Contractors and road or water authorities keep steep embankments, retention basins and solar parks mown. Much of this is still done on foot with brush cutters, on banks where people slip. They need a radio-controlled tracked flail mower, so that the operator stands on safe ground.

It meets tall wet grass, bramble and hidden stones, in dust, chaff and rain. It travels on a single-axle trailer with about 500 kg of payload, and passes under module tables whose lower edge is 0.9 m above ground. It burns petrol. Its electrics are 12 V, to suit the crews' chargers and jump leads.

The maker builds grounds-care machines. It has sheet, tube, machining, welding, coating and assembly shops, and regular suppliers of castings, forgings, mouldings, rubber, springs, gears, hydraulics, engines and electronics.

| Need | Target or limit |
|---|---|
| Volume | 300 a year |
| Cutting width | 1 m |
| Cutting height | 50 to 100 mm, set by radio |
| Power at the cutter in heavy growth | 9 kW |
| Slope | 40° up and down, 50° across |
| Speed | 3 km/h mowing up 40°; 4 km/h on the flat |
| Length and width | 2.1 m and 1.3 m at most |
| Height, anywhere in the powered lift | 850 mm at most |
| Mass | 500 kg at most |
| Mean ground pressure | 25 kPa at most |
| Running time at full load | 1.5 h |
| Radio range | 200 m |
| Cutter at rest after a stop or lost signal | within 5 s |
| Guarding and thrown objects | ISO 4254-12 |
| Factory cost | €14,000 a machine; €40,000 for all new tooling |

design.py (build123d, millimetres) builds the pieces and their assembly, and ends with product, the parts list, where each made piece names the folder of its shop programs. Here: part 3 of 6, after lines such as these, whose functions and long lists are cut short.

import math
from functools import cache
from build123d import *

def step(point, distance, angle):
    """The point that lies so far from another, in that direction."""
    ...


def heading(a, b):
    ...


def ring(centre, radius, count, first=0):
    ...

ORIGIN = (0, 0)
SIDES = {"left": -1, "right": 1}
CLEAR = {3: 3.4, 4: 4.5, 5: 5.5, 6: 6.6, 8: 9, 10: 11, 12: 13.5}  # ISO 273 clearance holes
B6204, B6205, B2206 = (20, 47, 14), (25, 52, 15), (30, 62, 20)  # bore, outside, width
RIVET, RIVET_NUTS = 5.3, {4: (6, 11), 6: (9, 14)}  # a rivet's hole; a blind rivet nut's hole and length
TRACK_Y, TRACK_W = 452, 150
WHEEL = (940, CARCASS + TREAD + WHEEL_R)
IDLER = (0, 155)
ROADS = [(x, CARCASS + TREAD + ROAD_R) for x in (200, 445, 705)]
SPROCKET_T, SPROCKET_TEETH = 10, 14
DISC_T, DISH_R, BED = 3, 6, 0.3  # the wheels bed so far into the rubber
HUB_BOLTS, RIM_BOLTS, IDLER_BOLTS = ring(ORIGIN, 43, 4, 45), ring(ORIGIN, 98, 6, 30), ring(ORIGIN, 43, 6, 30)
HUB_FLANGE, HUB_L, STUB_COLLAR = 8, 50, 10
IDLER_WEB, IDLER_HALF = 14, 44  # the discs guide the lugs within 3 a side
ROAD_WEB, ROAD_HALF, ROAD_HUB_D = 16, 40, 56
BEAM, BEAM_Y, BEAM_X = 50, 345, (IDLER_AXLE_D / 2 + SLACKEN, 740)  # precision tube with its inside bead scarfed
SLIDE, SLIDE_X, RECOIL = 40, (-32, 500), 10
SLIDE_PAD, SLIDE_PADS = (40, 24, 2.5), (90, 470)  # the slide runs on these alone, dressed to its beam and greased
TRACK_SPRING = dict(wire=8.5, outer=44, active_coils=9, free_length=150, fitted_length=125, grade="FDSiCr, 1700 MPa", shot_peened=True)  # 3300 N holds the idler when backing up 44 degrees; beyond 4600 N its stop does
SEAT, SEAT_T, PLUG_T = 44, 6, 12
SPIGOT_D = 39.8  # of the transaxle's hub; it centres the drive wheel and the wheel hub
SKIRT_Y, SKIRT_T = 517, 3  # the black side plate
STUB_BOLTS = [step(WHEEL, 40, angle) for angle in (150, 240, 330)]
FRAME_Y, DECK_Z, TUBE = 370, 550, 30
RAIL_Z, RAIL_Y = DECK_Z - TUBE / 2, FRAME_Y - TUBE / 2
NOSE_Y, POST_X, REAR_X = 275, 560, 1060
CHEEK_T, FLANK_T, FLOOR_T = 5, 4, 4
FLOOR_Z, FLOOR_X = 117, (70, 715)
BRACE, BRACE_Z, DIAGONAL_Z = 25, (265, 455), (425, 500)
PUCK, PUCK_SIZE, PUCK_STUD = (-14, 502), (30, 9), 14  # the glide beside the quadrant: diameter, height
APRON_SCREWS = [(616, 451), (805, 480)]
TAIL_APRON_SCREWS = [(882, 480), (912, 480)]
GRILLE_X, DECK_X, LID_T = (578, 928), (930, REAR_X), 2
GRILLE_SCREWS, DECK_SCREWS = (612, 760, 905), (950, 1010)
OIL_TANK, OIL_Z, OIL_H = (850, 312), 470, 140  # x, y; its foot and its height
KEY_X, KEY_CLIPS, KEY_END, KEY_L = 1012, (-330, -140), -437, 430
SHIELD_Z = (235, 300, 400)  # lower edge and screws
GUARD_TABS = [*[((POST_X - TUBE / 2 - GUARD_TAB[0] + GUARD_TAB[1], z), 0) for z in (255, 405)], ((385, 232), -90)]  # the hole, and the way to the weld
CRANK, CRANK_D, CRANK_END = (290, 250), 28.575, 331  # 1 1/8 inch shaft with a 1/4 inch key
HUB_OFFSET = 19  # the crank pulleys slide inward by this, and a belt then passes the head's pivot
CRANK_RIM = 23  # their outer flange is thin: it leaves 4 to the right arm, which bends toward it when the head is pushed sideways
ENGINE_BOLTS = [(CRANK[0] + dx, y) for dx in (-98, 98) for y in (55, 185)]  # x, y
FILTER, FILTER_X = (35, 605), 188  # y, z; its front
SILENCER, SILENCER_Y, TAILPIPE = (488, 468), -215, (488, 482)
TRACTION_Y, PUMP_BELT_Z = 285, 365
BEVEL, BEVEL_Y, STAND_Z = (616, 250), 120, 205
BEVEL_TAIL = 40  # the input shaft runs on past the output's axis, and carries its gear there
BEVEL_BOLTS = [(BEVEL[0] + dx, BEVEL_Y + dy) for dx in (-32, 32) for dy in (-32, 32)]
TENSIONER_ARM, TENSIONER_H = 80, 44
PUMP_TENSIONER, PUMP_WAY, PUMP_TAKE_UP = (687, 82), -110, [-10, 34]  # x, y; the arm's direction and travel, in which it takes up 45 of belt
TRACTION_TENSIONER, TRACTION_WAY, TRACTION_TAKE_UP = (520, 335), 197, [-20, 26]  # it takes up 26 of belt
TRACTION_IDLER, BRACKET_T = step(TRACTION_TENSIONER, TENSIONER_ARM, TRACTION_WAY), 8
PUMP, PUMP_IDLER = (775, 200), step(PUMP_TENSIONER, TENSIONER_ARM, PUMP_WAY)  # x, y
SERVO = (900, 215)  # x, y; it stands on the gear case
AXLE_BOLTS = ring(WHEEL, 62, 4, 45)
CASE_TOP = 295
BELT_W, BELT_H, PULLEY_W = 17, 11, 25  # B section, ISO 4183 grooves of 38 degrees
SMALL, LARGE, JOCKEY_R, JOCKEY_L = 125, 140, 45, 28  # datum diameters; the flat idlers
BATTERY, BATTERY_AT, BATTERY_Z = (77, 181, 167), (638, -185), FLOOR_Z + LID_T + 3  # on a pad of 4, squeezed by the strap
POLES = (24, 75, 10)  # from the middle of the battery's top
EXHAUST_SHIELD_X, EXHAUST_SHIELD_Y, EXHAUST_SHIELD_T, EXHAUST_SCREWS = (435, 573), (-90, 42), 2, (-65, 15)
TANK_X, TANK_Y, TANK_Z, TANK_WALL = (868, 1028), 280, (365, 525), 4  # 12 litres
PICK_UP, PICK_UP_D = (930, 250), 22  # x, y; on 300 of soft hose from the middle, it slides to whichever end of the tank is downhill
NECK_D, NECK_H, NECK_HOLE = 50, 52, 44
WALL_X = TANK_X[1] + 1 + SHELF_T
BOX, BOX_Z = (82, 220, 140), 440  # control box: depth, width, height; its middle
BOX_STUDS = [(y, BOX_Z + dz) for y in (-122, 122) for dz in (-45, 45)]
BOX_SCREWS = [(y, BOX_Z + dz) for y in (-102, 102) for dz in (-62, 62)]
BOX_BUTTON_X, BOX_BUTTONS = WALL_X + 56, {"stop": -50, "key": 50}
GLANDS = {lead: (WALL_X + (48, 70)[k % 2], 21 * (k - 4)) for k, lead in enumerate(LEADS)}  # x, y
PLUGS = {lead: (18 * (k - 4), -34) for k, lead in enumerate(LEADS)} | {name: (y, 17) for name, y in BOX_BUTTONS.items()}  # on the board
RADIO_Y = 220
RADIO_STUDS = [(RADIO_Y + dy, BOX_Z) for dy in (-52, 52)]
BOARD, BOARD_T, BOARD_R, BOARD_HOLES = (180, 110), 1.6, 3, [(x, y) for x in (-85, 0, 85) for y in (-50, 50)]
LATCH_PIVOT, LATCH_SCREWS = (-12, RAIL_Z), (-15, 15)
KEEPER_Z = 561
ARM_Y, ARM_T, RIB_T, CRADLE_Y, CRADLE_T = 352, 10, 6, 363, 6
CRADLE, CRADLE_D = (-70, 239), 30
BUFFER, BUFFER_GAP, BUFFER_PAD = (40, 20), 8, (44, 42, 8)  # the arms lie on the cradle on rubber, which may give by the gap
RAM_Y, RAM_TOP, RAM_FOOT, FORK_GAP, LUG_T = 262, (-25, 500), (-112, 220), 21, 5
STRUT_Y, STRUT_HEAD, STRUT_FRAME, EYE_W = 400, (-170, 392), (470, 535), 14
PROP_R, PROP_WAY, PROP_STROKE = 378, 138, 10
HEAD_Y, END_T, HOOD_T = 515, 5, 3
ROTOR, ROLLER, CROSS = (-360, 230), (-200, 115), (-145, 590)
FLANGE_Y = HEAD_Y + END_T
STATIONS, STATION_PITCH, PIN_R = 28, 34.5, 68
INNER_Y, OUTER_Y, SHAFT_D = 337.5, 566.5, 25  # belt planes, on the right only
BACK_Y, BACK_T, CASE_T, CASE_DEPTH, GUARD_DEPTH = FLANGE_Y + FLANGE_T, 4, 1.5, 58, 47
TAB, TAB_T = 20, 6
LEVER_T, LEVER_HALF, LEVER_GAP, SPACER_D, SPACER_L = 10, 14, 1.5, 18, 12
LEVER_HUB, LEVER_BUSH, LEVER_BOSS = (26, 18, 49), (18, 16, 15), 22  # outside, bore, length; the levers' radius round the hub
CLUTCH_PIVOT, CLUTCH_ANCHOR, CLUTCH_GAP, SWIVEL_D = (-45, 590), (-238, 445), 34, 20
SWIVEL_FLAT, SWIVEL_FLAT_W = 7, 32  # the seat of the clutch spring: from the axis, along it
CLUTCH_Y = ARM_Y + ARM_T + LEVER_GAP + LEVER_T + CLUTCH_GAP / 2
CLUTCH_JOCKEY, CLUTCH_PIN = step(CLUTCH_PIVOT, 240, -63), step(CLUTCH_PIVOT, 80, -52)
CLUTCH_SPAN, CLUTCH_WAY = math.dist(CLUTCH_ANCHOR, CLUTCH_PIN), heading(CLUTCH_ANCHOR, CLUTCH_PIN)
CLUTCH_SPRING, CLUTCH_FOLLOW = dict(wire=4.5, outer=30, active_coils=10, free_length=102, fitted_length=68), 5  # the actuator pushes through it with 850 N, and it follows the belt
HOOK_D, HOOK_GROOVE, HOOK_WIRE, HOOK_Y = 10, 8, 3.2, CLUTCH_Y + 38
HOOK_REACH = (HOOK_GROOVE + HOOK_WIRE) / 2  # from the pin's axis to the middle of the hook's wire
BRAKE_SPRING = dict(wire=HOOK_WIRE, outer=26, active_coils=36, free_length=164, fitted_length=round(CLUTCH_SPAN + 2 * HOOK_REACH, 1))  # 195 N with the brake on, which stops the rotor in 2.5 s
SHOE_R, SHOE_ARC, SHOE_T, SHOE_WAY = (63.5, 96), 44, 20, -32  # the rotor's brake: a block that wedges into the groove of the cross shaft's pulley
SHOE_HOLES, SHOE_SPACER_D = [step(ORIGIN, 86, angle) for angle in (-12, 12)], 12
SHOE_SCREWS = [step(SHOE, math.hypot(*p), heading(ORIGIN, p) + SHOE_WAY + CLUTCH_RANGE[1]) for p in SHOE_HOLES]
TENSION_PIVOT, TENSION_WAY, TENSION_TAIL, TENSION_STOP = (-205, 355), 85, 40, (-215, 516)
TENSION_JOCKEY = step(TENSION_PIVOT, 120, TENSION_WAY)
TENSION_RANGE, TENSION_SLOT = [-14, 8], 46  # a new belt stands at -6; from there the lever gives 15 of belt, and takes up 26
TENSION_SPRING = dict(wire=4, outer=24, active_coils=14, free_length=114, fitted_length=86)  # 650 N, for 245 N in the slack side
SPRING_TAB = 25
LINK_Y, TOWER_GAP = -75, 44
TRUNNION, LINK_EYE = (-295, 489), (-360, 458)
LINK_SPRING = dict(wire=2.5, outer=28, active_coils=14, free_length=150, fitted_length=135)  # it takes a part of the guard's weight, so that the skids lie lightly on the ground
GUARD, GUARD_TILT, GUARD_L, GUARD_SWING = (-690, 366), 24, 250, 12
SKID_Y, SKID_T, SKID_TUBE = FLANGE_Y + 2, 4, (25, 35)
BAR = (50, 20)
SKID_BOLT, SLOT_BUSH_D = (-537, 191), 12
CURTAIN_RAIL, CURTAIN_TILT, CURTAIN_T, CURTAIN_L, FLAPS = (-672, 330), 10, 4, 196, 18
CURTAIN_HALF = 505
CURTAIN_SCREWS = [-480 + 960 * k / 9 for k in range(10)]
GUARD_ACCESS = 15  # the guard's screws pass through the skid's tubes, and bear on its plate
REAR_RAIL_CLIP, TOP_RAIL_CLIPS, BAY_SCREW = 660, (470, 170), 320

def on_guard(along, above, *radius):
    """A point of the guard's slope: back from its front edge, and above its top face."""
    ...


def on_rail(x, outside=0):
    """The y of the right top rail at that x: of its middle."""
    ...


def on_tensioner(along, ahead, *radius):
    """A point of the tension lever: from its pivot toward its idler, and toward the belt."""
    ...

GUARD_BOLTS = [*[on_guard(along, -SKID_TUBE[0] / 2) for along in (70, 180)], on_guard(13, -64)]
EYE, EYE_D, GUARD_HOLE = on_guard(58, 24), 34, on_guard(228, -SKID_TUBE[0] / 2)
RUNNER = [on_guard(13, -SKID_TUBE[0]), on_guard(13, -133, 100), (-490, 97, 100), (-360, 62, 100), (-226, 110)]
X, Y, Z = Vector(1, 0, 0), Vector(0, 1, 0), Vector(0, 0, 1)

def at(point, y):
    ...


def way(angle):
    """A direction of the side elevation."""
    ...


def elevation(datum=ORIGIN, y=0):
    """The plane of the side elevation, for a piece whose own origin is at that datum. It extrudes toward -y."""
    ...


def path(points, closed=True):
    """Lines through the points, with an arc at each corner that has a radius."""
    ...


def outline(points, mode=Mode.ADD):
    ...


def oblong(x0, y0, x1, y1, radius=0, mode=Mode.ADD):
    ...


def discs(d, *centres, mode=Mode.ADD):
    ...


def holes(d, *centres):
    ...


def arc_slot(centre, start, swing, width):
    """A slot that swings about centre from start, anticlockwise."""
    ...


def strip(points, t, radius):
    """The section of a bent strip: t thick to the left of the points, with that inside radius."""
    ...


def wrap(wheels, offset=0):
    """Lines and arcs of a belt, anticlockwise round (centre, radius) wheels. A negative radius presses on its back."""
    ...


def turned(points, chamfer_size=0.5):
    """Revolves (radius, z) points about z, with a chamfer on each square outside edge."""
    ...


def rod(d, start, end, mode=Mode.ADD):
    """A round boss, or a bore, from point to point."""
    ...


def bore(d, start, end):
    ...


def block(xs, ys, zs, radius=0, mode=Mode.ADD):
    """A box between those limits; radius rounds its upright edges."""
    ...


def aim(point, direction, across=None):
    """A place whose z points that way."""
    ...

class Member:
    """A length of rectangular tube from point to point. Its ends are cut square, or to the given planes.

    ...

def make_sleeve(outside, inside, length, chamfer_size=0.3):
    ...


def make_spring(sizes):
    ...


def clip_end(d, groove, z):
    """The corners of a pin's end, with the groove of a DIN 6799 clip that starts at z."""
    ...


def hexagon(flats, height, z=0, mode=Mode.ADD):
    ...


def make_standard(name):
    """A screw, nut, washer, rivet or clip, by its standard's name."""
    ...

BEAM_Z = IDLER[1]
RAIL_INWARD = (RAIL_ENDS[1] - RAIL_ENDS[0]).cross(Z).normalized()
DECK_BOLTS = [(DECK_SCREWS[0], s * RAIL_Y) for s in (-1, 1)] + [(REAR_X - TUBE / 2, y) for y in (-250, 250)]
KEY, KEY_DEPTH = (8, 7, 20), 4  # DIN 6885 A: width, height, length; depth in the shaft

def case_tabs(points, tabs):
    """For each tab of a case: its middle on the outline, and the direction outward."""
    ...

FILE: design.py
def make_case_tab(size=TAB):
    with BuildPart() as tab:
        with BuildSketch():
            Rectangle(size, size)
            holes(6, ORIGIN)
        extrude(amount=TAB_T)
    return tab.part


def make_spring_tab():
    return make_case_tab(SPRING_TAB)


def make_clutch_lever():
    """The actuator holds its idler in the engine belt. Whenever that lets go, the brake spring pulls the idler out and the shoe on."""
    with BuildPart() as lever:
        with BuildSketch(elevation(CLUTCH_PIVOT)):
            add(Face(wrap([(CLUTCH_PIVOT, LEVER_BOSS), (SHOE_SCREWS[0], LEVER_HALF), (CLUTCH_JOCKEY, LEVER_HALF), (CLUTCH_PIN, SWIVEL_D)])))
            holes(LEVER_HUB[0] + 0.2, CLUTCH_PIVOT)
            holes(10, CLUTCH_JOCKEY)
            holes(6, *SHOE_SCREWS)
            holes(SWIVEL_D + 0.3, CLUTCH_PIN)
        extrude(amount=LEVER_T / 2, both=True)
    return lever.part


def make_clutch_cheek():
    """With the lever, it makes a fork for the swivel."""
    with BuildPart() as cheek:
        with BuildSketch(elevation(CLUTCH_PIVOT)):
            add(Face(wrap([(CLUTCH_PIVOT, LEVER_BOSS), (CLUTCH_PIN, SWIVEL_D)])))
            holes(LEVER_HUB[0] + 0.2, CLUTCH_PIVOT)
            holes(SWIVEL_D + 0.3, CLUTCH_PIN)
        extrude(amount=LUG_T / 2, both=True)
    return cheek.part


def make_lever_hub():
    return make_sleeve(*LEVER_HUB, 0.5)


def hook_end(z):
    """The corners of a pin's end with a groove for a spring's hook, whose middle is at z."""
    r, floor = HOOK_D / 2, HOOK_GROOVE / 2
    return [(r, z - 2), (floor, z - 2), (floor, z + 2), (r, z + 2), (r, z + 6), (0, z + 6)]


def make_clutch_swivel():
    """The actuator's rod slides through it; its end takes the brake spring."""
    inner, outer = -CLUTCH_GAP / 2 - LEVER_T + 0.5, CLUTCH_GAP / 2 + LUG_T
    with BuildPart() as swivel:
        turned([(0, inner), (SWIVEL_D / 2, inner), (SWIVEL_D / 2, outer), (HOOK_D / 2, outer), *hook_end(HOOK_Y - CLUTCH_Y)])
        bore(10.5, (-SWIVEL_D / 2, 0, 0), (SWIVEL_D / 2, 0, 0))
        block((-SWIVEL_D, -SWIVEL_FLAT), (-SWIVEL_D, SWIVEL_D), (-SWIVEL_FLAT_W / 2, SWIVEL_FLAT_W / 2), mode=Mode.SUBTRACT)
    return swivel.part


FLANK_SLOPE = math.tan(math.radians(19))
SHOE_KNEE = LARGE / 2 + 3.5 + (SHOE_T / 2 - BELT_W / 2 - 0.03) / FLANK_SLOPE  # the radius at which its flanks run out


def make_brake_shoe():
    """Its flanks bear on 1050 mm2 of the groove, with 0.6 MPa. The origin is the middle of its curve."""
    (tip, back), half = SHOE_R, SHOE_T / 2
    side = [(tip, half - (SHOE_KNEE - tip) * FLANK_SLOPE), (SHOE_KNEE, half), (back, half)]
    with BuildPart() as shoe:
        with BuildSketch(Plane.XZ.rotated((0, 0, -SHOE_ARC / 2))):
            outline(side + [(r, -z) for r, z in side[::-1]])
        revolve(axis=Axis.Z, revolution_arc=SHOE_ARC)
        for x, y in SHOE_HOLES:
            bore(CLEAR[6], (x, y, -half), (x, y, half))
    return shoe.part


def make_shoe_spacer():
    return make_sleeve(SHOE_SPACER_D, 6.5, ARM_Y + ARM_T + LEVER_GAP - INNER_Y - SHOE_T / 2)


def make_tension_lever():
    """The spring pushes its tail; its nose meets the stop before the belt's two runs can touch."""
    reach = math.dist(TENSION_PIVOT, TENSION_STOP)
    nose = reach * math.sin(math.radians(heading(TENSION_PIVOT, TENSION_STOP) - TENSION_WAY - TENSION_RANGE[1])) - SPACER_D / 2
    end, half = -TENSION_TAIL - 22, LEVER_HALF
    with BuildPart() as lever:
        with BuildSketch(elevation(TENSION_PIVOT)):
            outline([on_tensioner(*p) for p in ((end, -half, 10), (90, -half, 40), (135, -30, 30), (reach + 10, -24, 6), (reach + 10, nose, 5), (142, nose, 6), (134, half, 10), (end, half, 10))])
            discs(2 * LEVER_BOSS, TENSION_PIVOT)
            holes(LEVER_HUB[0] + 0.2, TENSION_PIVOT)
            holes(10, TENSION_JOCKEY)
        extrude(amount=LEVER_T / 2, both=True)
    return lever.part


def make_lever_stud():
    r = LEVER_BUSH[1] / 2 - 0.05
    with BuildPart() as stud:
        turned([(0, -BACK_T), (6, -BACK_T), (6, 0), (12.5, 0), (12.5, LEVER_GAP), (r, LEVER_GAP), *clip_end(2 * r, 12, LEVER_GAP + LEVER_HUB[2] + 0.3)])
    return stud.part


def make_anchor_stud():
    """Carries the clutch actuator and, beyond its clip, the brake spring."""
    collar = CLUTCH_Y - EYE_W / 2 - ARM_Y - ARM_T
    *seat, (_, end) = clip_end(11.9, 10, collar + EYE_W + 0.3)
    with BuildPart() as stud:
        turned([(0, -ARM_T), (6, -ARM_T), (6, 0), (10, 0), (10, collar), (5.95, collar), *seat, (HOOK_D / 2, end), *hook_end(HOOK_Y - ARM_Y - ARM_T)])
    return stud.part


def make_clutch_spring():
    return make_spring(CLUTCH_SPRING)


def make_brake_spring():
    """Each end is a hook, which goes round its pin."""
    length, r = BRAKE_SPRING["fitted_length"], (BRAKE_SPRING["outer"] - HOOK_WIRE) / 2
    with BuildPart() as spring:
        add(make_spring(BRAKE_SPRING))
        for z in (HOOK_REACH, length - HOOK_REACH):
            bore(HOOK_D + 1, (0, -2 * r, z), (0, 2 * r, z))
    return spring.part


def make_jockey_spacer():
    return make_sleeve(SPACER_D, 10.2, SPACER_L)


def make_short_spacer():
    return make_sleeve(SPACER_D, 10.2, OUTER_Y - JOCKEY_L / 2 - BACK_Y - BACK_T - LEVER_GAP - LEVER_T)


def make_tension_spring():
    return make_spring(TENSION_SPRING)


# ======================================================================== Skids and front guard
SKID_TUBE_Y = SKID_Y + SKID_T + SKID_TUBE[1] / 2
GUARD_HALF = SKID_Y - END_T
GUARD_UP = way(GUARD_TILT + 90)
SKID_TOP = Member(at(on_guard(0, -SKID_TUBE[0] / 2), SKID_TUBE_Y), at(on_guard(GUARD_L, -SKID_TUBE[0] / 2), SKID_TUBE_Y), SKID_TUBE, across=GUARD_UP,
                  drilled=[(GUARD_ACCESS, at(p, SKID_TUBE_Y), Y) for p in GUARD_BOLTS[:2]] + [(12, at(GUARD_HOLE, SKID_TUBE_Y), Y)])
GUARD_BAR = Member(at(on_guard(BAR[0] / 2, -BAR[1] / 2), -GUARD_HALF), at(on_guard(BAR[0] / 2, -BAR[1] / 2), GUARD_HALF), BAR, across=way(GUARD_TILT))
CURTAIN_WAY = way(CURTAIN_TILT)
CURTAIN_BAR = Member(at(CURTAIN_RAIL, -GUARD_HALF), at(CURTAIN_RAIL, GUARD_HALF), BRACE, across=CURTAIN_WAY, drilled=[(CLEAR[6], at(CURTAIN_RAIL, y), CURTAIN_WAY) for y in CURTAIN_SCREWS])
RUNNER_LINE = elevation(ROLLER) * path(RUNNER, closed=False)
make_skid_top, make_guard_bar, make_curtain_bar = SKID_TOP.build, GUARD_BAR.build, CURTAIN_BAR.build


def make_skid_runner():
    with BuildPart() as runner:
        with BuildSketch(Plane(RUNNER_LINE @ 0, x_dir=Y, z_dir=RUNNER_LINE % 0)):
            RectangleRounded(*SKID_TUBE[::-1], 4)
            RectangleRounded(SKID_TUBE[1] - 4, SKID_TUBE[0] - 4, 2, mode=Mode.SUBTRACT)
        sweep(path=RUNNER_LINE)
        bore(GUARD_ACCESS, *[at(GUARD_BOLTS[2], s * SKID_TUBE[1]) - at(ROLLER, 0) for s in (-1, 1)])
    return runner.part


def make_skid_plate():
    with BuildPart() as plate:
        with BuildSketch(elevation(ROLLER)):
            outline([on_guard(13, -88), on_guard(3, -76, 4), on_guard(3, -3), on_guard(205, -3), on_guard(205, -22), on_guard(122, -22, 4), (-492, 276, 10), (-503, 240, 10), (-493, 214, 10), (-440, 140, 10), (-275, 132), (-205, 137, 20), (-178, 120, 12), (-188, 94, 12),
                     RUNNER[4], *RUNNER[3:0:-1]])
            outline([on_guard(34, -27, 2), on_guard(92, -27, 2), (-597, 236, 2), (-612, 256)], Mode.SUBTRACT)
            holes(18.2, ROLLER)
            holes(CLEAR[8], *GUARD_BOLTS)
            holes(8, (-578, 364))
            arc_slot(ROLLER, SKID_BOLT, -GUARD_SWING, SLOT_BUSH_D + 0.4)
        extrude(amount=SKID_T / 2, both=True)
    return plate.part


def make_skid_bush(hole=12.2, d=18):
    """Longer than the skid plate is thick, so that its screw leaves the plate free."""
    gap = SKID_Y - FLANGE_Y
    with BuildPart() as bush:
        turned([(hole / 2, 0), (d / 2 + 4, 0), (d / 2 + 4, gap), (d / 2, gap), (d / 2, gap + SKID_T + 0.3), (hole / 2, gap + SKID_T + 0.3)], 0.3)
    return bush.part


def make_slot_bush():
    return make_skid_bush(8.2, SLOT_BUSH_D)


def make_guard_side():
    """Joins the guard's bars, and carries the lifting eye."""
    with BuildPart() as side:
        with BuildSketch(elevation(GUARD)):
            outline([on_guard(-2, 2), on_guard(20, 2), on_guard(38, 50, 22), on_guard(78, 50, 22), on_guard(96, 2), on_guard(GUARD_L + 2, 2), on_guard(GUARD_L + 2, -25), on_guard(60, -25, 8), on_guard(25, -77, 8), on_guard(3, -77, 8), on_guard(-17, -56, 6)])
            holes(EYE_D, EYE)
            holes(12, GUARD_HOLE)
            holes(CLEAR[8], *GUARD_BOLTS)
        extrude(amount=END_T / 2, both=True)
    return side.part


def make_guard_panel():
    with BuildPart() as panel:
        with BuildSketch(Plane.YZ):
            strip([(35, -20), (115, -8), (425, -8), (465, -18)], LID_T, LID_T)
        extrude(amount=GUARD_L - 2 * BAR[0])
    return panel.part

def make_link_arm():
    """Straddles the guard's rear bar, and takes the eye of the spring rod."""
    rear, notch = GUARD_L - BAR[0], [on_guard(GUARD_L + 0.2, -BAR[1]), on_guard(GUARD_L + 0.2, 0), on_guard(GUARD_L - BAR[0] - 0.2, 0), on_guard(GUARD_L - BAR[0] - 0.2, -24)]
    with BuildPart() as arm:
        with BuildSketch(elevation(LINK_EYE)):
            outline([on_guard(BAR[0], -3), on_guard(rear - 18, -3, 6), on_guard(rear - 2, 14, 6), on_guard(GUARD_L + 8, 14, 10), step(LINK_EYE, 19, 38) + (12,), step(LINK_EYE, 19, -52) + (12,), *notch, on_guard(BAR[0], -24)])
            holes(10.2, LINK_EYE)
        extrude(amount=LUG_T / 2, both=True)
    return arm.part


def make_trunnion():
    half = TOWER_GAP / 2 + LUG_T - 0.5
    with BuildPart() as trunnion:
        turned([(0, -half), (12, -half), (12, half), (0, half)])
        bore(10.5, (-12, 0, 0), (12, 0, 0))
    return trunnion.part


def make_link_spring():
    return make_spring(LINK_SPRING)


def make_curtain():
    """Slit into flaps; its origin is the row of screws."""
    width = 2 * CURTAIN_HALF / FLAPS
    slits = [p for k in range(1, FLAPS) for x in [k * width - CURTAIN_HALF] for p in ((x - 2, 14 - CURTAIN_L), (x - 2, -24, 2), (x + 2, -24, 2), (x + 2, 14 - CURTAIN_L))]
    with BuildPart() as curtain:
        with BuildSketch():
            outline([(-CURTAIN_HALF, 14), (-CURTAIN_HALF, 14 - CURTAIN_L), *slits, (CURTAIN_HALF, 14 - CURTAIN_L), (CURTAIN_HALF, 14)])
            holes(CLEAR[6], *[(y, 0) for y in CURTAIN_SCREWS])
        extrude(amount=CURTAIN_T)
    return curtain.part


def make_clamp_strip():
    with BuildPart() as clamp:
        with BuildSketch(Plane.YZ):
            strip([(-19, 13), (-19, 0), (14, 0)], LID_T, LID_T)
        extrude(amount=CURTAIN_HALF, both=True)
        with BuildSketch():
            discs(CLEAR[6], *[(y, 0) for y in CURTAIN_SCREWS])
        extrude(amount=LID_T, mode=Mode.SUBTRACT)
    return clamp.part


def make_relay_board():
    with BuildPart() as board:
        with BuildSketch():
            RectangleRounded(*BOARD, BOARD_R)
            holes(3.2, *BOARD_HOLES)
            holes(3, *[(PLUGS["supply"][0] + dx, PLUGS["supply"][1] - 2.3) for dx in (-8, 8)])  # pegs of the Mega-Fit socket
        extrude(amount=BOARD_T)
    return board.part


# ======================================================================== Bought units
def keyed_shaft(d, key, start, end, keyed):
    """A shaft along z with its key in place, on the +x side; key is (width, height above the shaft)."""
    rod(d, (0, 0, start), (0, 0, end))
    block((0, d / 2 + key[1]), (-key[0] / 2, key[0] / 2), keyed)


CRANK_KEY, SMALL_KEY, SMALL_D = (6.35, 2.8), (5, 2), 15
CYLINDERS = ((135, 70), (45, 110))  # angle and y of the front and the rear one
ENGINE_TERMINALS = {"starter": (8, (482, 40, 210)), "earth": (8, (418, 22, 262)), "socket": (20, (420, 26, 290))}
FUEL_INLET = (10, 196, 213)  # from the engine's origin


def cylinder_plane(angle, y):
    return Plane(origin=(0, y, 0), x_dir=Y, z_dir=way(angle))


def make_engine():
    """627 cm3 V-twin; the origin is on the crankshaft's axis, in the middle of the machine."""
    base = FLOOR_Z - CRANK[1]
    with BuildPart() as engine:
        with BuildSketch(elevation(y=230)):
            outline([(-78, base), (78, base), (82, -92, 20), (118, -45, 30), (112, 50, 30), (50, 112, 20), (-50, 112, 20), (-112, 50, 30), (-118, -45, 30), (-82, -92, 20)])
        extrude(amount=220)
        block((-112, 112), (38, 202), (base, base + 15), 10)
        for angle, y in CYLINDERS:
            plane = cylinder_plane(angle, y)
            with BuildSketch(plane.offset(90)):
                RectangleRounded(92, 92, 24)
            extrude(amount=145)
            with BuildSketch(*[plane.offset(126 + 11 * k) for k in range(10)]):
                RectangleRounded(116, 122, 20)
            extrude(amount=3.5)
        block((-35, 35), (30, 130), (105, 235), 12)  # carburettor and inlet manifold
        rod(44, (FUEL_INLET[0], 130, FUEL_INLET[2]), (FUEL_INLET[0], 156, FUEL_INLET[2]))  # pulse fuel pump
        rod(28, (FUEL_INLET[0], 156, FUEL_INLET[2]), FUEL_INLET)  # fuel filter
        rod(92, (0, 230, 0), (0, 246, 0))
        rod(70, (145, 20, -40), (145, 175, -40))  # starter
        rod(76, (-100, 170, -30), (-170, 170, -30))  # oil filter
        for d, (x, y, z) in ENGINE_TERMINALS.values():
            rod(d, (x - CRANK[0] - 25, y, z - CRANK[1]), (x - CRANK[0], y, z - CRANK[1]))
        bore(CRANK_D, (0, 150, 0), (0, 246, 0))
        for x, y in ENGINE_BOLTS:
            bore(CLEAR[10], (x - CRANK[0], y, base), (x - CRANK[0], y, base + 15))
    return engine.part


def make_engine_shroud():
    with BuildPart() as shroud:
        with BuildSketch(elevation(y=10)):
            Circle(128)
            outline([(-115, 40), (-190, 112, 20), (-112, 190, 20), (112, 190, 20), (190, 112, 20), (115, 40)])
        extrude(amount=110)
        with BuildSketch(elevation(y=-92)):
            with PolarLocations(68, 18):
                SlotOverall(66, 9)
        extrude(amount=8, mode=Mode.SUBTRACT)
    return shroud.part


def make_valve_cover():
    with BuildPart() as cover:
        block((-48, 48), (-50, 50), (0, 32), 20)
        fillet(cover.edges().group_by(Axis.Z)[-1], 12)
    return cover.part


def make_engine_controls():
    """Hand throttle and choke, each held by its own friction. They stand on the shroud, and are reached between the covers."""
    with BuildPart() as controls:
        block((-32, 32), (-26, 26), (0, 30), 5)
        for y, top in ((-13, 100), (13, 80)):
            block((-5, 5), (y - 1.5, y + 1.5), (30, top - 14))
            block((-9, 9), (y - 6, y + 6), (top - 14, top), 4)
    return controls.part


def make_air_filter():
    """Cyclone filter along x, on its elbow; the origin is the carburettor's top."""
    y, z = FILTER[0], FILTER[1] - CRANK[1] - 235
    front = FILTER_X - CRANK[0]
    with BuildPart() as housing:
        rod(124, (front + 10, y, z), (front + 238, y, z))
        rod(112, (front, y, z), (front + 10, y, z))
        for x in (14, 60, 72, 150):
            rod(132, (front + x, y, z), (front + x + 8, y, z))
        bore(64, (front, y, z), (front + 5, y, z))
        block((front + 1, front + 5), (y - 32, y + 32), (z - 2, z + 2))
        block((front + 1, front + 5), (y - 2, y + 2), (z - 32, z + 32))
        rod(56, (front + 238, y, z), (front + 295, y, z))
        rod(50, (0, y + 25, 0), (0, y + 25, z - 30))
    return housing.part


def make_filter_clamp():
    """The band that keeps the filter's lid, along z, with its screw on the +x side."""
    with BuildPart() as clamp:
        add(make_sleeve(127, 124, 14, 0))
        for y in (-16, 16):
            block((60, 75), (y - 3, y + 3), (0, 14))
        bore(124, (0, 0, 0), (0, 0, 14))
        rod(6, (70, -30, 7), (70, 24, 7))
        rod(10, (70, 19, 7), (70, 25, 7))
    return clamp.part


def make_silencer():
    """Its origin is its left end."""
    outlet, port = Vector(0, 0, TAILPIPE[1] - SILENCER[1]), at(step(CRANK, 210, CYLINDERS[1][0]), 0) - at(SILENCER, 0)
    with BuildPart() as silencer:
        rod(100, (0, 0, 0), (0, 245, 0))
        fillet(silencer.edges().filter_by(GeomType.CIRCLE), 10)
        rod(32, port + Y * 247, port + Y * (CYLINDERS[1][1] - 58 - SILENCER_Y))
        rod(32, port + Y * 244, Y * 222)
        add(Solid.make_sphere(17).moved(Pos(port + Y * 245)))
        rod(46, outlet - Y * 20, outlet)
        bore(32.2, outlet - Y * 20, outlet + Y * 15)
        bore(6, outlet - Y * 10, outlet - Y * 10 + Z * 23)
    return silencer.part


def make_crankshaft():
    with BuildPart() as shaft:
        keyed_shaft(CRANK_D, CRANK_KEY, 150, CRANK_END, (TRACTION_Y - PULLEY_W / 2 - HUB_OFFSET, CRANK_END))
    return shaft.part


def make_pulley(datum, shaft, key, offset=0):
    """One-groove V-pulley with a keyway toward +x and a set screw toward +y. Its hub lies that far toward -z."""
    rim, half, floor = datum / 2 + 3.5, PULLEY_W / 2, datum / 2 - 11
    mouth = BELT_W / 2 + 0.03
    groove, lip = [(rim, mouth), (floor, mouth - (rim - floor) * math.tan(math.radians(19)))], CRANK_RIM - half
    top = [(shaft / 2, half - offset), (floor - 6, half - offset), (floor - 5, lip), (rim, lip)] if offset else [(shaft / 2, half), (24, half), (25, half - 6), (floor - 6, half - 6), (floor - 5, half), (rim, half)]
    under = [(shaft / 2, half + offset), (24, half + offset), (25, half), (rim, half)] if offset else top
    with BuildPart() as pulley:
        turned(top + groove + [(r, -z) for r, z in (under + groove)[::-1]])
        block((0, shaft / 2 + key[1] + 0.3), (-key[0] / 2, key[0] / 2), (-half - offset, half - offset), mode=Mode.SUBTRACT)
        bore(8, (0, 0, -offset), (0, 25, -offset))
        if not offset:
            bore(8.6, (0, 25, 0), (0, rim, 0))
    return pulley.part


def make_belt(wheels):
    """A V-belt in the plane z = 0, round (centre, datum radius) wheels."""
    line = wrap(wheels, 3.5)
    inner = BELT_W / 2 - BELT_H * math.tan(math.radians(19))
    with BuildPart() as belt:
        with BuildSketch(Plane(line @ 0, x_dir=Z.cross(line % 0), z_dir=line % 0)):
            outline([(0, -BELT_W / 2), (BELT_H, -inner), (BELT_H, inner), (0, BELT_W / 2)])
        sweep(path=line)
    return belt.part


def make_jockey():
    """Flat idler on its own sealed bearing: the sleeve and the wheel."""
    with BuildPart() as wheel:
        half = PULLEY_W / 2
        turned([(10.5, -half), (20, -half), (22, -2), (JOCKEY_R - 3, -2), (JOCKEY_R - 2, -half), (JOCKEY_R, -half), (JOCKEY_R, half), (JOCKEY_R - 2, half), (JOCKEY_R - 3, 2), (22, 2), (20, half), (10.5, half)])
    with BuildPart() as sleeve:
        turned([(5.1, -JOCKEY_L / 2), (10.5, -JOCKEY_L / 2), (10.5, JOCKEY_L / 2), (5.1, JOCKEY_L / 2)])
    return sleeve.part, wheel.part


def make_tensioner():
    """Spring belt tensioner: the base, which its screw clamps, and the arm toward +x."""
    h = TENSIONER_H
    with BuildPart() as base:
        turned([(5.25, 0), (22, 0), (22, h - 14), (12, h - 14), (12, h), (8.5, h), (8.5, h - 10), (5.25, h - 10)])
    with BuildPart() as arm:
        with BuildSketch(Plane.XY.offset(h - 14)):
            add(Face(wrap([(ORIGIN, 22), ((TENSIONER_ARM, 0), 11)])))
            holes(24, ORIGIN)
            holes(10, (TENSIONER_ARM, 0))
        extrude(amount=14)
    return base.part, arm.part


def make_buffer():
    """The origin is its steel face; its stud points to +z."""
    d, height = BUFFER
    with BuildPart() as buffer:
        turned([(0, -height), (d / 2, -height, 3), (d / 2, 0), (4, 0), (4, BUFFER_PAD[2]), (0, BUFFER_PAD[2])], 0)
    return buffer.part


def make_guide_puck():
    """The origin is its back; its stud points to +z."""
    d, height = PUCK_SIZE
    with BuildPart() as puck:
        turned([(0, -height), (d / 2, -height, 2), (d / 2, 0), (4, 0), (4, PUCK_STUD), (0, PUCK_STUD)], 0)
    return puck.part


def make_lashing_ring():
    """A ring that hangs from a clip, toward -y."""
    with BuildPart() as clip:
        with BuildSketch():
            oblong(-8, -16, 8, 9, 3)
            holes(CLEAR[6], ORIGIN)
        extrude(amount=2.5)
        rod(8, (-8, -15, 4), (8, -15, 4))
        with Locations((0, -26, 4)):
            Torus(11, 2)
    return clip.part


def make_plunger():
    """Index plunger, parked: its body and its pin with the knob. The origin is the face of its hexagon."""
    nose = -BRACKET_T - 7
    with BuildPart() as body:
        turned([(5, nose), (8, nose), (8, 0), (8, 16), (5, 16)])
        hexagon(19, 6)
        bore(10, (0, 0, 0), (0, 0, 6))
    with BuildPart() as pin:
        turned([(0, nose), (5, nose), (5, 16 + PROP_STROKE), (9, 16 + PROP_STROKE), (9, 36), (13, 40), (13, 46, 3), (0, 46)])
    return body.part, pin.part


def make_weld_nut():
    with BuildPart() as nut:
        hexagon(17, 8)
        bore(10, (0, 0, 0), (0, 0, 8))
    return nut.part


def make_rivet_nut(d):
    """Set flush in a tube's wall; the origin is its face."""
    hole, length = RIVET_NUTS[d]
    with BuildPart() as nut:
        turned([(d / 2, 0), (hole / 2, 0), (hole / 2, -length), (d / 2, -length)], 0)
    return nut.part


def make_eyelet():
    """Lines a lifting eye; its end is closed over a counter ring."""
    r = EYE_D / 2
    with BuildPart() as eyelet:
        turned([(r - 1.5, -END_T - 1.5), (r, -END_T - 1.5), (r, 0), (r + 4, 0), (r + 4, 1.5), (r - 1.5, 1.5, 1)], 0)
    return eyelet.part


def make_tube_plug(outside, inside, depth=12):
    """The origin is the tube's end."""
    r = (inside + 0.06) / 2
    with BuildPart() as bung:
        turned([(0, 0), (r - 2, 0), (r - 2, -depth), (r, -depth), (r, 0), (outside / 2, 0), (outside / 2, depth / 5), (0, depth / 5)])
    return bung.part


def make_skid_plug():
    """The origin is the tube's end; it goes in toward +z."""
    w, h = SKID_TUBE
    with BuildPart() as bung:
        block((-w / 2, w / 2), (-h / 2, h / 2), (-4, 0), 4)
        block((2 - w / 2, w / 2 - 2), (2 - h / 2, h / 2 - 2), (0, 10), 2)
        block((4 - w / 2, w / 2 - 4), (4 - h / 2, h / 2 - 4), (0, 10), 1, Mode.SUBTRACT)
    return bung.part


def make_filler_neck():
    """Spun into the tank's top."""
    with BuildPart() as neck:
        turned([(19, -TANK_WALL), (NECK_HOLE / 2, -TANK_WALL), (NECK_HOLE / 2, 0), (28, 0), (28, 3), (NECK_D / 2, 3), (NECK_D / 2, NECK_H), (19, NECK_H)], 0)
    return neck.part


def make_key():
    with BuildPart() as key:
        with BuildSketch():
            SlotOverall(KEY[2], KEY[0])
        extrude(amount=KEY[1])
    return key.part


def make_bevel_box():
    """The origin is where its two shafts cross."""
    foot, nose = STAND_Z - BEVEL[1], TRACTION_Y - BEVEL_Y - 20
    with BuildPart() as box:
        block((-44, 44), (-44, 44), (foot, 46), 8)
        rod(56, (0, 44, 0), (0, nose, 0))
        rod(56, (0, 0, 46), (0, 0, PUMP_BELT_Z - BEVEL[1] - 20))
        block((-32, 32), (-32, 32), (-32, 32), mode=Mode.SUBTRACT)
        bore(SMALL_D, (0, -BEVEL_TAIL, 0), (0, nose, 0))
        bore(SMALL_D, (0, 0, 0), (0, 0, 120))
        for x, y in BEVEL_BOLTS:
            bore(8, (x - BEVEL[0], y - BEVEL_Y, foot), (x - BEVEL[0], y - BEVEL_Y, foot + 16))
    return box.part


def make_bevel_shaft(apex, far=False):
    """A shaft of the bevel box with its gear, drawn as the pitch cone; the origin is the middle of its pulley.

    The input's gear sits on the far side, so the pumps turn anticlockwise from above and their belt's tensioner lies in the slack run."""
    side, end = (-1, -BEVEL_TAIL) if far else (1, 20)
    with BuildPart() as shaft:
        keyed_shaft(SMALL_D, SMALL_KEY, end - apex, PULLEY_W / 2, (-PULLEY_W / 2, PULLEY_W / 2))
        turned([(r, side * z - apex) for r, z in ((0, 17), (16.5, 17), (27.5, 28), (23.5, 32), (0, 32))], 0)
    return shaft.part


FAN_SEAT = PULLEY_W / 2 + 4


def make_pump_shaft():
    with BuildPart() as shaft:
        keyed_shaft(SMALL_D, SMALL_KEY, -80, FAN_SEAT, (-PULLEY_W / 2, PULLEY_W / 2))
        bore(6, (0, 0, FAN_SEAT - 16), (0, 0, FAN_SEAT))
    return shaft.part


HUB_FACE = TRACK_Y - SPROCKET_T / 2 - DISC_T
SERVO_SCREWS, BRAKE_Y, OIL_PORT_Y = (-32, 32), 105, 276
TOW_SLIDE, TOW_STROKE = (80, 175, 20), 20  # from the transaxle's origin
SWASH_D, SWASH_L, SWASH_SQUARE = 18, 40, ((-4.5, 4.5), (-4.5, 4.5), (-12, 0))


def make_transaxle(s):
    """Hydrostatic zero-turn transaxle; the origin is on its axle, in the middle of the machine."""
    pump, top = Vector(PUMP[0] - WHEEL[0], s * PUMP[1]), CASE_TOP - WHEEL[1]
    servo = Vector(SERVO[0] - WHEEL[0], s * SERVO[1], top)
    with BuildPart() as case:
        with BuildSketch(elevation(y=s * 210 + 75)):
            outline([(-175, -70, 25), (80, -82, 65), (80, top, 45), (-175, top)])
        extrude(amount=150)
        rod(108, pump - Z * 60, pump + Z * (top + 35))
        rod(56, pump, pump + Z * (PUMP_BELT_Z - WHEEL[1] - 20))
        with BuildSketch(*[Plane.XY.offset(-45 + 18 * k) for k in range(7)]):
            oblong(-150, s * 125, -20, s * 295, 6)  # cooling ribs
        extrude(amount=4)
        add(Solid.make_cone(46, 28, 75, Plane((0, s * 285, 0), z_dir=Y * s)))
        block((-56, 56), (s * (FRAME_Y - 12), s * FRAME_Y), (-56, 56))
        rod(60, (0, s * FRAME_Y, 0), (0, s * (HUB_FACE - 22), 0))
        rod(70, (30, s * 135, 10), (30, s * BRAKE_Y, 10))  # parking brake
        rod(10, (OIL_TANK[0] - WHEEL[0], s * OIL_PORT_Y, top), (OIL_TANK[0] - WHEEL[0], s * OIL_PORT_Y, top + 15))
        bore(25.4, (0, s * 250, 0), (0, s * HUB_FACE, 0))
        bore(SMALL_D, pump + Z * (PUMP_BELT_Z - WHEEL[1] - 80), pump + Z * 200)
        bore(SWASH_D, servo - Z * SWASH_L, servo)
        bore(8, (TOW_SLIDE[0] - 45, s * TOW_SLIDE[1], TOW_SLIDE[2]), (TOW_SLIDE[0], s * TOW_SLIDE[1], TOW_SLIDE[2]))
        for dy in SERVO_SCREWS:
            bore(6, servo + Y * dy - Z * 14, servo + Y * dy)
        for x, z in AXLE_BOLTS:
            bore(10, (x - WHEEL[0], s * (FRAME_Y - 12), z - WHEEL[1]), (x - WHEEL[0], s * FRAME_Y, z - WHEEL[1]))
    return case.part


def make_axle():
    """The transaxle's 25.4 axle with its four-bolt hub; the origin is the hub's face."""
    with BuildPart() as axle:
        turned([(0, 250 - HUB_FACE), (12.7, 250 - HUB_FACE), (12.7, -22), (26, -22), (26, -12), (55, -12), (55, 0), (SPIGOT_D / 2, 0), (SPIGOT_D / 2, 23), (0, 23)])
        for x, y in HUB_BOLTS:
            bore(10, (x, y, -12), (x, y, 0))
    return axle.part


def make_tow_slide():
    """Pulled out to its detent, it opens the pump's bypass and lifts the brake."""
    with BuildPart() as slide:
        turned([(0, -45), (4, -45), (4, 22), (14, 26), (14, 34, 3), (0, 34)])
    return slide.part


def make_swash_shaft():
    """Tilts the pump's swashplate, against the spring in the case that returns it to neutral; the servo's square fits its end."""
    with BuildPart() as shaft:
        rod(SWASH_D, (0, 0, -SWASH_L), (0, 0, 0))
        block(*SWASH_SQUARE, mode=Mode.SUBTRACT)
    return shaft.part


def make_fan():
    with BuildPart() as fan:
        turned([(3.2, 0), (26, 0), (26, 18), (23, 18), (23, 4), (3.2, 4)])
        with BuildSketch(*[Plane(Rot(0, 0, 45 * k) * Plane.YZ.offset(22).location) for k in range(8)]):
            outline([(-11, 1), (-9, 1), (11, 17), (9, 17)])
        extrude(amount=50)
    return fan.part


def make_servo():
    """Rotary servo on the swashplate's trunnion: its case and its output."""
    with BuildPart() as case:
        block((-25, 25), (-42, 42), (0, 5), 6)
        block((-25, 60), (-22, 22), (0, 48), 6)
        rod(14, (60, 0, 25), (72, 0, 25))  # socket
        bore(12, (0, 0, 0), (0, 0, 20))
        for dy in SERVO_SCREWS:
            bore(CLEAR[6], (0, dy, 0), (0, dy, 5))
    with BuildPart() as output:
        rod(12, (0, 0, 0), (0, 0, 20))
        block(*SWASH_SQUARE)
    return case.part, output.part


def eye(d, width, centre, outside):
    """An eye with its hole along y."""
    rod(outside, Vector(centre) - Y * width / 2, Vector(centre) + Y * width / 2)
    bore(d, Vector(centre) - Y * width, Vector(centre) + Y * width)


def make_ram(length, barrel, d, pin, width, motor):
    """A linear actuator along z, as long as drawn between its eyes: the case and the rod. The motor lies toward +x."""
    with BuildPart() as case:
        block((-9, 9), (-width / 2, width / 2), (5, 24))
        eye(pin, width, (0, 0, 0), 20)
        block((-d / 2, d / 2 + motor - 4), (-d / 2, d / 2), (22, 52), 10)
        rod(d - 2, (0, 0, 52), (0, 0, barrel))
        rod(motor, (d / 2 + motor / 2 - 4, 0, 52), (d / 2 + motor / 2 - 4, 0, barrel - 15))
        bore(14, (0, 0, 30), (0, 0, barrel))
    with BuildPart() as ram:
        rod(14, (0, 0, length - barrel + 10), (0, 0, length - 7))
        eye(pin, width, (0, 0, length), 21)
    return case.part, ram.part


CLUTCH_SEAT = CLUTCH_SPAN - SWIVEL_FLAT - 2 * 2.5 - CLUTCH_SPRING["fitted_length"]  # along the actuator, from its eye
CLUTCH_NUT = CLUTCH_SPAN + SWIVEL_D / 2 + CLUTCH_FOLLOW


def make_clutch_rod():
    """The clutch actuator's rod, with a threaded end in place of an eye."""
    with BuildPart() as ram:
        turned([(0, CLUTCH_SEAT - 100), (7, CLUTCH_SEAT - 100), (7, CLUTCH_SEAT), (5, CLUTCH_SEAT), (5, CLUTCH_NUT + 15), (0, CLUTCH_NUT + 15)])
    return ram.part


def make_strut(length):
    """Spring strut along z, which pulls the head toward the frame: the tube and the rod."""
    with BuildPart() as tube:
        turned([(0, 12), (14, 20), (14, 460), (11, 465), (9, 465), (9, 200), (0, 200)], 0)
        rod(13, (0, 0, 7), (0, 0, 18))
        eye(12, EYE_W, ORIGIN, 24)
    with BuildPart() as ram:
        turned([(0, length - 260), (9, length - 260), (9, length - 14), (6.5, length - 11), (6.5, length - 7), (0, length - 7)], 0)
        eye(12, EYE_W, (0, 0, length), 24)
    return tube.part, ram.part


LINK_ROD = math.dist(LINK_EYE, TRUNNION) + 12 + 2 * 2.5 + LINK_SPRING["fitted_length"]


def make_eye_bolt():
    with BuildPart() as bolt:
        rod(10, (0, 0, 6), (0, 0, LINK_ROD + 16))
        eye(10, FORK_GAP - 1, ORIGIN, 20)
    return bolt.part


def make_battery_pad():
    with BuildPart() as pad:
        block((-35, 35), (-80, 80), (0, BATTERY_Z - FLOOR_Z - LID_T))
    return pad.part


def make_battery():
    l, w, h = BATTERY
    with BuildPart() as battery:
        block((-l / 2, l / 2), (-w / 2, w / 2), (0, h), 4)
        for s in SIDES.values():
            foot, top = [(POLES[0], s * POLES[1], z) for z in (h, h + POLES[2])]
            rod(14, foot, top)
            bore(5, foot, top)
    return battery.part


FUSE_L = 52


def make_fuse_holder():
    """Its copper tongue goes under the screw of the plus pole."""
    with BuildPart() as holder:
        block((-8, 14), (-8, 8), (0, 2), 2)
        block((12, FUSE_L), (-11, 11), (0, 20), 3)
        bore(CLEAR[5], (0, 0, 0), (0, 0, 2))
    return holder.part


def make_control_box():
    """Sealed enclosure; the origin is the middle of its back, and it opens toward +x."""
    depth, half, high = BOX[0], BOX[1] / 2, BOX[2] / 2
    with BuildPart() as box:
        with BuildSketch(Plane.YZ):
            RectangleRounded(*BOX[1:], 6)
        extrude(amount=depth)
        block((3, depth), (3 - half, half - 3), (3 - high, high - 3), mode=Mode.SUBTRACT)
        block((0, 3), (-half - 22, half + 22), (-56, 56))
        for y, z in BOX_STUDS:
            bore(CLEAR[6], (0, y, z - BOX_Z), (3, y, z - BOX_Z))
        for y, z in BOX_SCREWS:
            rod(12, (3, y, z - BOX_Z), (depth, y, z - BOX_Z))
            bore(4, (depth - 14, y, z - BOX_Z), (depth, y, z - BOX_Z))
        for y, z in BOARD_HOLES:
            rod(7, (3, y, z), (10, y, z))
            bore(3, (3, y, z), (10, y, z))
        for x, y in GLANDS.values():
            bore(16, (x - WALL_X, y, -high), (x - WALL_X, y, 3 - high))
        for y in BOX_BUTTONS.values():
            bore(22.3, (BOX_BUTTON_X - WALL_X, y, high), (BOX_BUTTON_X - WALL_X, y, high - 3))
    return box.part


def make_box_lid():
    with BuildPart() as lid:
        with BuildSketch(Plane.YZ):
            RectangleRounded(*BOX[1:], 6)
            holes(CLEAR[4], *[(y, z - BOX_Z) for y, z in BOX_SCREWS])
        extrude(amount=5)
    return lid.part


def make_panel_switch(head):
    """A switch for a 22 mm panel hole, with that head."""
    with BuildPart() as switch:
        turned([(0, -42), (10.5, -42), (10.5, -14), (11, -14), (11, 0), (15, 0), (15, 6), *head])
    return switch.part


def make_switch_nut():
    with BuildPart() as nut:
        hexagon(27, 4)
        bore(22, (0, 0, 0), (0, 0, 4))
    return nut.part


def make_receiver():
    with BuildPart() as receiver:
        block((0, 42), (-38, 38), (-38, 38), 5)
        block((0, 3), (-62, 62), (-20, 20))
        rod(8, (36, 0, 38), (36, 0, 175))  # aerial; the part that radiates stands clear above the deck
        rod(16, (28, 0, -38), (28, 0, -50))  # socket
        for y, _ in RADIO_STUDS:
            bore(CLEAR[6], (0, y - RADIO_Y, 0), (3, y - RADIO_Y, 0))
    return receiver.part


def make_oil_tank():
    with BuildPart() as tank:
        turned([(4, -20), (8, -20), (8, 0), (22, 0), (22, OIL_H - 20), (17, OIL_H - 16), (17, OIL_H), (15, OIL_H), (15, OIL_H - 18), (20, OIL_H - 22), (20, 4), (4, 4)])
    return tank.part


def make_cap(inside, outside, depth):
    """A screw cap with a ribbed grip; the origin is where it seats."""
    with BuildPart() as cap:
        turned([(inside / 2, -depth), (outside / 2, -depth), (outside / 2, 8, 3), (0, 8), (0, 0), (inside / 2, 0)])
        with BuildSketch(Plane.XY.offset(-depth)):
            discs(4, *ring(ORIGIN, outside / 2 + 1, 16))
        extrude(amount=depth + 8, mode=Mode.SUBTRACT)
    return cap.part


def make_fuel_elbow():
    with BuildPart() as elbow:
        turned([(2.5, -26), (4, -26), (4, -8), (6.1, -8), (6.1, 0), (9, 0), (9, 14), (0, 14), (0, 10), (2.5, 10)], 0)
        rod(8, (-6, 0, 8), (-24, 0, 8))
        bore(5, (0, 0, 8), (-24, 0, 8))
    return elbow.part


def make_pick_up():
    """Weighted strainer along z; the origin is its middle, and its barb points to -z."""
    r = PICK_UP_D / 2
    with BuildPart() as weight:
        turned([(2, -r - 6), (3.5, -r - 6), (3.5, -r + 2), (r, -r + 2, 5), (r, r - 2, 5), (2, r - 2)], 0)
    return weight.part


KEY_D = 17


def make_extension():
    """3/8 inch socket extension, which reaches the track tension screws from the rear."""
    with BuildPart() as extension:
        turned([(0, 0), (9.5, 0), (9.5, 22), (KEY_D / 2, 26), (KEY_D / 2, KEY_L - 11), (0, KEY_L - 11)])
        block((-4.7, 4.7), (-4.7, 4.7), (KEY_L - 11, KEY_L), 1)
        block((-4.8, 4.8), (-4.8, 4.8), (0, 12), 1, Mode.SUBTRACT)
    return extension.part


def clip_loop(d):
    """The middle of a cable clip's loop: beside its screw, and above its foot."""
    return d / 2 + 8.5, d / 2 + 1.5


def make_cable_clip(d):
    """Lined P-clip for a cable that runs along x."""
    with BuildPart() as clip:
        with BuildSketch(Plane.YZ):
            oblong(-7, 0, clip_loop(d)[0] - 1, 2)
            discs(d + 2.9, clip_loop(d))
            holes(d, clip_loop(d))
        extrude(amount=6, both=True)
        bore(CLEAR[6], (0, 0, 0), (0, 0, 2))
    return clip.part


def make_tool_clip():
    with BuildPart() as clip:
        with BuildSketch(elevation(y=7)):
            outline([(-12, 0), (12, 0), (12, 24, 3), (6, 28), (-6, 28), (-12, 24, 3)])
            holes(KEY_D, (0, 17))
            oblong(-6, 3, 6, 30, mode=Mode.SUBTRACT)
        extrude(amount=14)
        bore(CLEAR[5], (0, 0, 0), (0, 0, 3))
    return clip.part


def make_latch():
    """Toggle latch about its pivot: the base, the lever with its hook, and the red grip."""
    back, catch = -LATCH_PIVOT[0], KEEPER_Z + 6 - LATCH_PIVOT[1]
    with BuildPart() as base:
        block((back - 2, back), (-21, 21), (-13, 13))
        block((-5, back), (-9, 9), (-8, 8))
        block((-5, back - 2), (-6, 6), (-8, 8), mode=Mode.SUBTRACT)
        rod(4, (0, -9, 0), (0, 9, 0))
        for y in LATCH_SCREWS:
            bore(CLEAR[4], (back - 2, y, 0), (back, y, 0))
    with BuildPart() as lever:
        with BuildSketch(elevation(y=5.8)):
            outline([(-4, 8), (-4, catch + 4, 2), (back - 3, catch + 4, 1), (back - 3, catch), (-1, catch), (4, 4, 3), (4, -8, 3), (-9, -36), (-14, -36), (-5, -6, 3)])
            holes(4, ORIGIN)
        extrude(amount=11.6)
    with BuildPart() as grip:
        with BuildSketch(elevation(y=8)):
            outline([(-7, -36), (-14, -68, 3), (-22, -68, 3), (-16, -36)])
        extrude(amount=16)
    return base.part, lever.part, grip.part


def make_keeper():
    with BuildPart() as keeper:
        block((-2, 0), (-21, 21), (-6, 6))
        block((-8, -2), (-7, 7), (2, 6))
        for y in LATCH_SCREWS:
            bore(CLEAR[4], (-2, y, 0), (0, y, 0))
    return keeper.part


# ======================================================================== Placing the copies
COPIES, STANDARDS = {}, {}


def side_of(place):
    return "left" if place.position.Y < 0 else "right"


def put(piece, solid, body, places):
    """Copies of a piece. body: one name, in which * stands for the copy's side, or a name for each place."""
    copies = []
    for k, place in enumerate(places):
        copies.append(place * solid)
        COPIES[f"{piece}-{k + 1}"] = (body.replace("*", side_of(place)) if isinstance(body, str) else body[k], place, copies[-1])
    return copies


def fix(piece, standard, body, places, finish="zinc steel"):
    """Copies of a standard part."""
    STANDARDS[piece] = {"bought": standard, "finish": finish}
    return put(piece, make_standard(standard), body, places)


def of(piece, where=None):
    """The copies of a piece, by its name up to a comma: all, those on one side or one body, or the one of that number."""
    name, _, number = piece.rpartition("-")
    if number.isdigit():
        return [of(name)[int(number) - 1]]
    return [name for name, (body, place, _) in COPIES.items() if name.rpartition("-")[0].partition(",")[0] == piece and where in (None, body, side_of(place))]


BOTH, LEFT, RIGHT = (-1, 1), (-1,), (1,)


def flat(datum, y, t, sides=BOTH):
    """Places of a plate of the side elevation whose inner face is at y."""
    return [Pos(at(datum, s * (y + t / 2))) for s in sides]


def outward(points, y, sides=BOTH, way_z=1):
    """Places at those points whose z points away from the middle of the machine."""
    return [aim(at(p, s * y), Y * s * way_z) for s in sides for p in points]


def inward(points, y, sides=BOTH):
    return outward(points, y, sides, -1)


def upward(points, z):
    return [Pos(x, y, z) for x, y in points]


def each(places, *moves):
    return [place * move for place in places for move in moves]


def behind(places, grip):
    """Where the nuts of those screws sit."""
    return each(places, Pos(0, 0, -grip) * Rot(180, 0, 0))


def pair(member):
    return [member.mirrored_place(), member.place]


def ends(places, distance):
    """Two places that far from the middle of each, facing away from it."""
    return each(places, Rot(180, 0, 0) * Pos(0, 0, distance), Pos(0, 0, distance))


def clips(studs, collar, seat):
    return each(studs, Pos(0, 0, collar + seat + 0.35))


def tab_places(points, tabs, y):
    return [aim(at(point, y), way(out), Y) * Pos(0, 0, -CASE_T - TAB_T) for point, out in case_tabs(points, tabs)]


def fork(point, y):
    """The two lugs of a fork about y."""
    return [Pos(at(point, y + s * (FORK_GAP + LUG_T) / 2)) for s in BOTH]


def twice(names):
    return [name for name in names for _ in range(2)]


def between(a, b, y, across=None):
    return aim(at(a, y), at(b, 0) - at(a, 0), across or way(heading(a, b) - 90))


ROAD_BODIES = [f"{side} road wheel {k + 1}" for side in SIDES for k in range(len(ROADS))]
FLAIL_BODIES = [f"flail {k + 1}" for k in range(STATIONS)]
wheels, idlers, roads = outward([WHEEL], TRACK_Y), outward([IDLER], TRACK_Y), outward(ROADS, TRACK_Y)
hub_bolts = each(wheels, *[Pos(*p, SPROCKET_T / 2 + DISC_T + HUB_FLANGE) for p in HUB_BOLTS])
rim_bolts = each(wheels, *[Pos(*p, SPROCKET_T / 2 + DISC_T) for p in RIM_BOLTS])
idler_bolts = each(idlers, *[Pos(*p, IDLER_WEB + DISC_T) for p in IDLER_BOLTS])
wheel_bearings = each(wheels, Pos(0, 0, SPROCKET_T / 2 + DISC_T + HUB_L - B6204[2]))
idler_bearings, road_bearings = ends(idlers, IDLER_HALF - B6205[2]), ends(roads, ROAD_HALF - B6204[2])
SKIRT_FACE, CHEEK_FACE, FLANK_FACE, ARM_FACE, BACK_FACE = SKIRT_Y + SKIRT_T, FRAME_Y + CHEEK_T, FRAME_Y + FLANK_T, ARM_Y + ARM_T, BACK_Y + BACK_T
stub_bolts = outward(STUB_BOLTS, SKIRT_FACE + 4)
apron_screws = outward(APRON_SCREWS + TAIL_APRON_SCREWS, FLANK_FACE)
grille_screws = upward([(x, s * RAIL_Y) for s in BOTH for x in GRILLE_SCREWS] + DECK_BOLTS, DECK_Z + LID_T)
shield_screws = [aim((POST_X - TUBE / 2 - LID_T, -RAIL_Y, z), -X) for z in SHIELD_Z[1:]]
guard_tabs = [aim(at(hole, FRAME_Y - TAB_T), Y, way(angle)) for hole, angle in GUARD_TABS]
exhaust_screws = upward([(POST_X, y) for y in EXHAUST_SCREWS], DECK_Z + EXHAUST_SHIELD_T)
bay_screws = [aim(Vector(x, on_rail(x), RAIL_Z) + RAIL_INWARD * (TUBE / 2 + LID_T), RAIL_INWARD, -X) for x in (*TOP_RAIL_CLIPS, BAY_SCREW)]

slide_pads = [Pos(x, s * BEAM_Y, BEAM_Z) * Rot(90 * k, 0, 0) * Pos(0, 0, SLIDE / 2) for s in BOTH for x in SLIDE_PADS for k in range(4)]
spring_seats = [aim((SLIDE_X[1] + dx, s * BEAM_Y, BEAM_Z), X) for dx in (0, SEAT_T + TRACK_SPRING["fitted_length"]) for s in BOTH]
tensioners = [Pos(*PUMP_TENSIONER, PUMP_BELT_Z - JOCKEY_L / 2 - TENSIONER_H) * Rot(0, 0, PUMP_WAY), aim(at(TRACTION_TENSIONER, TRACTION_Y - JOCKEY_L / 2 - TENSIONER_H), Y, way(TRACTION_WAY))]
buffers = upward([(CRADLE[0], s * (ARM_Y - BUFFER_PAD[1] / 2)) for s in BOTH], CRADLE[1] + CRADLE_D / 2 + BUFFER[1])
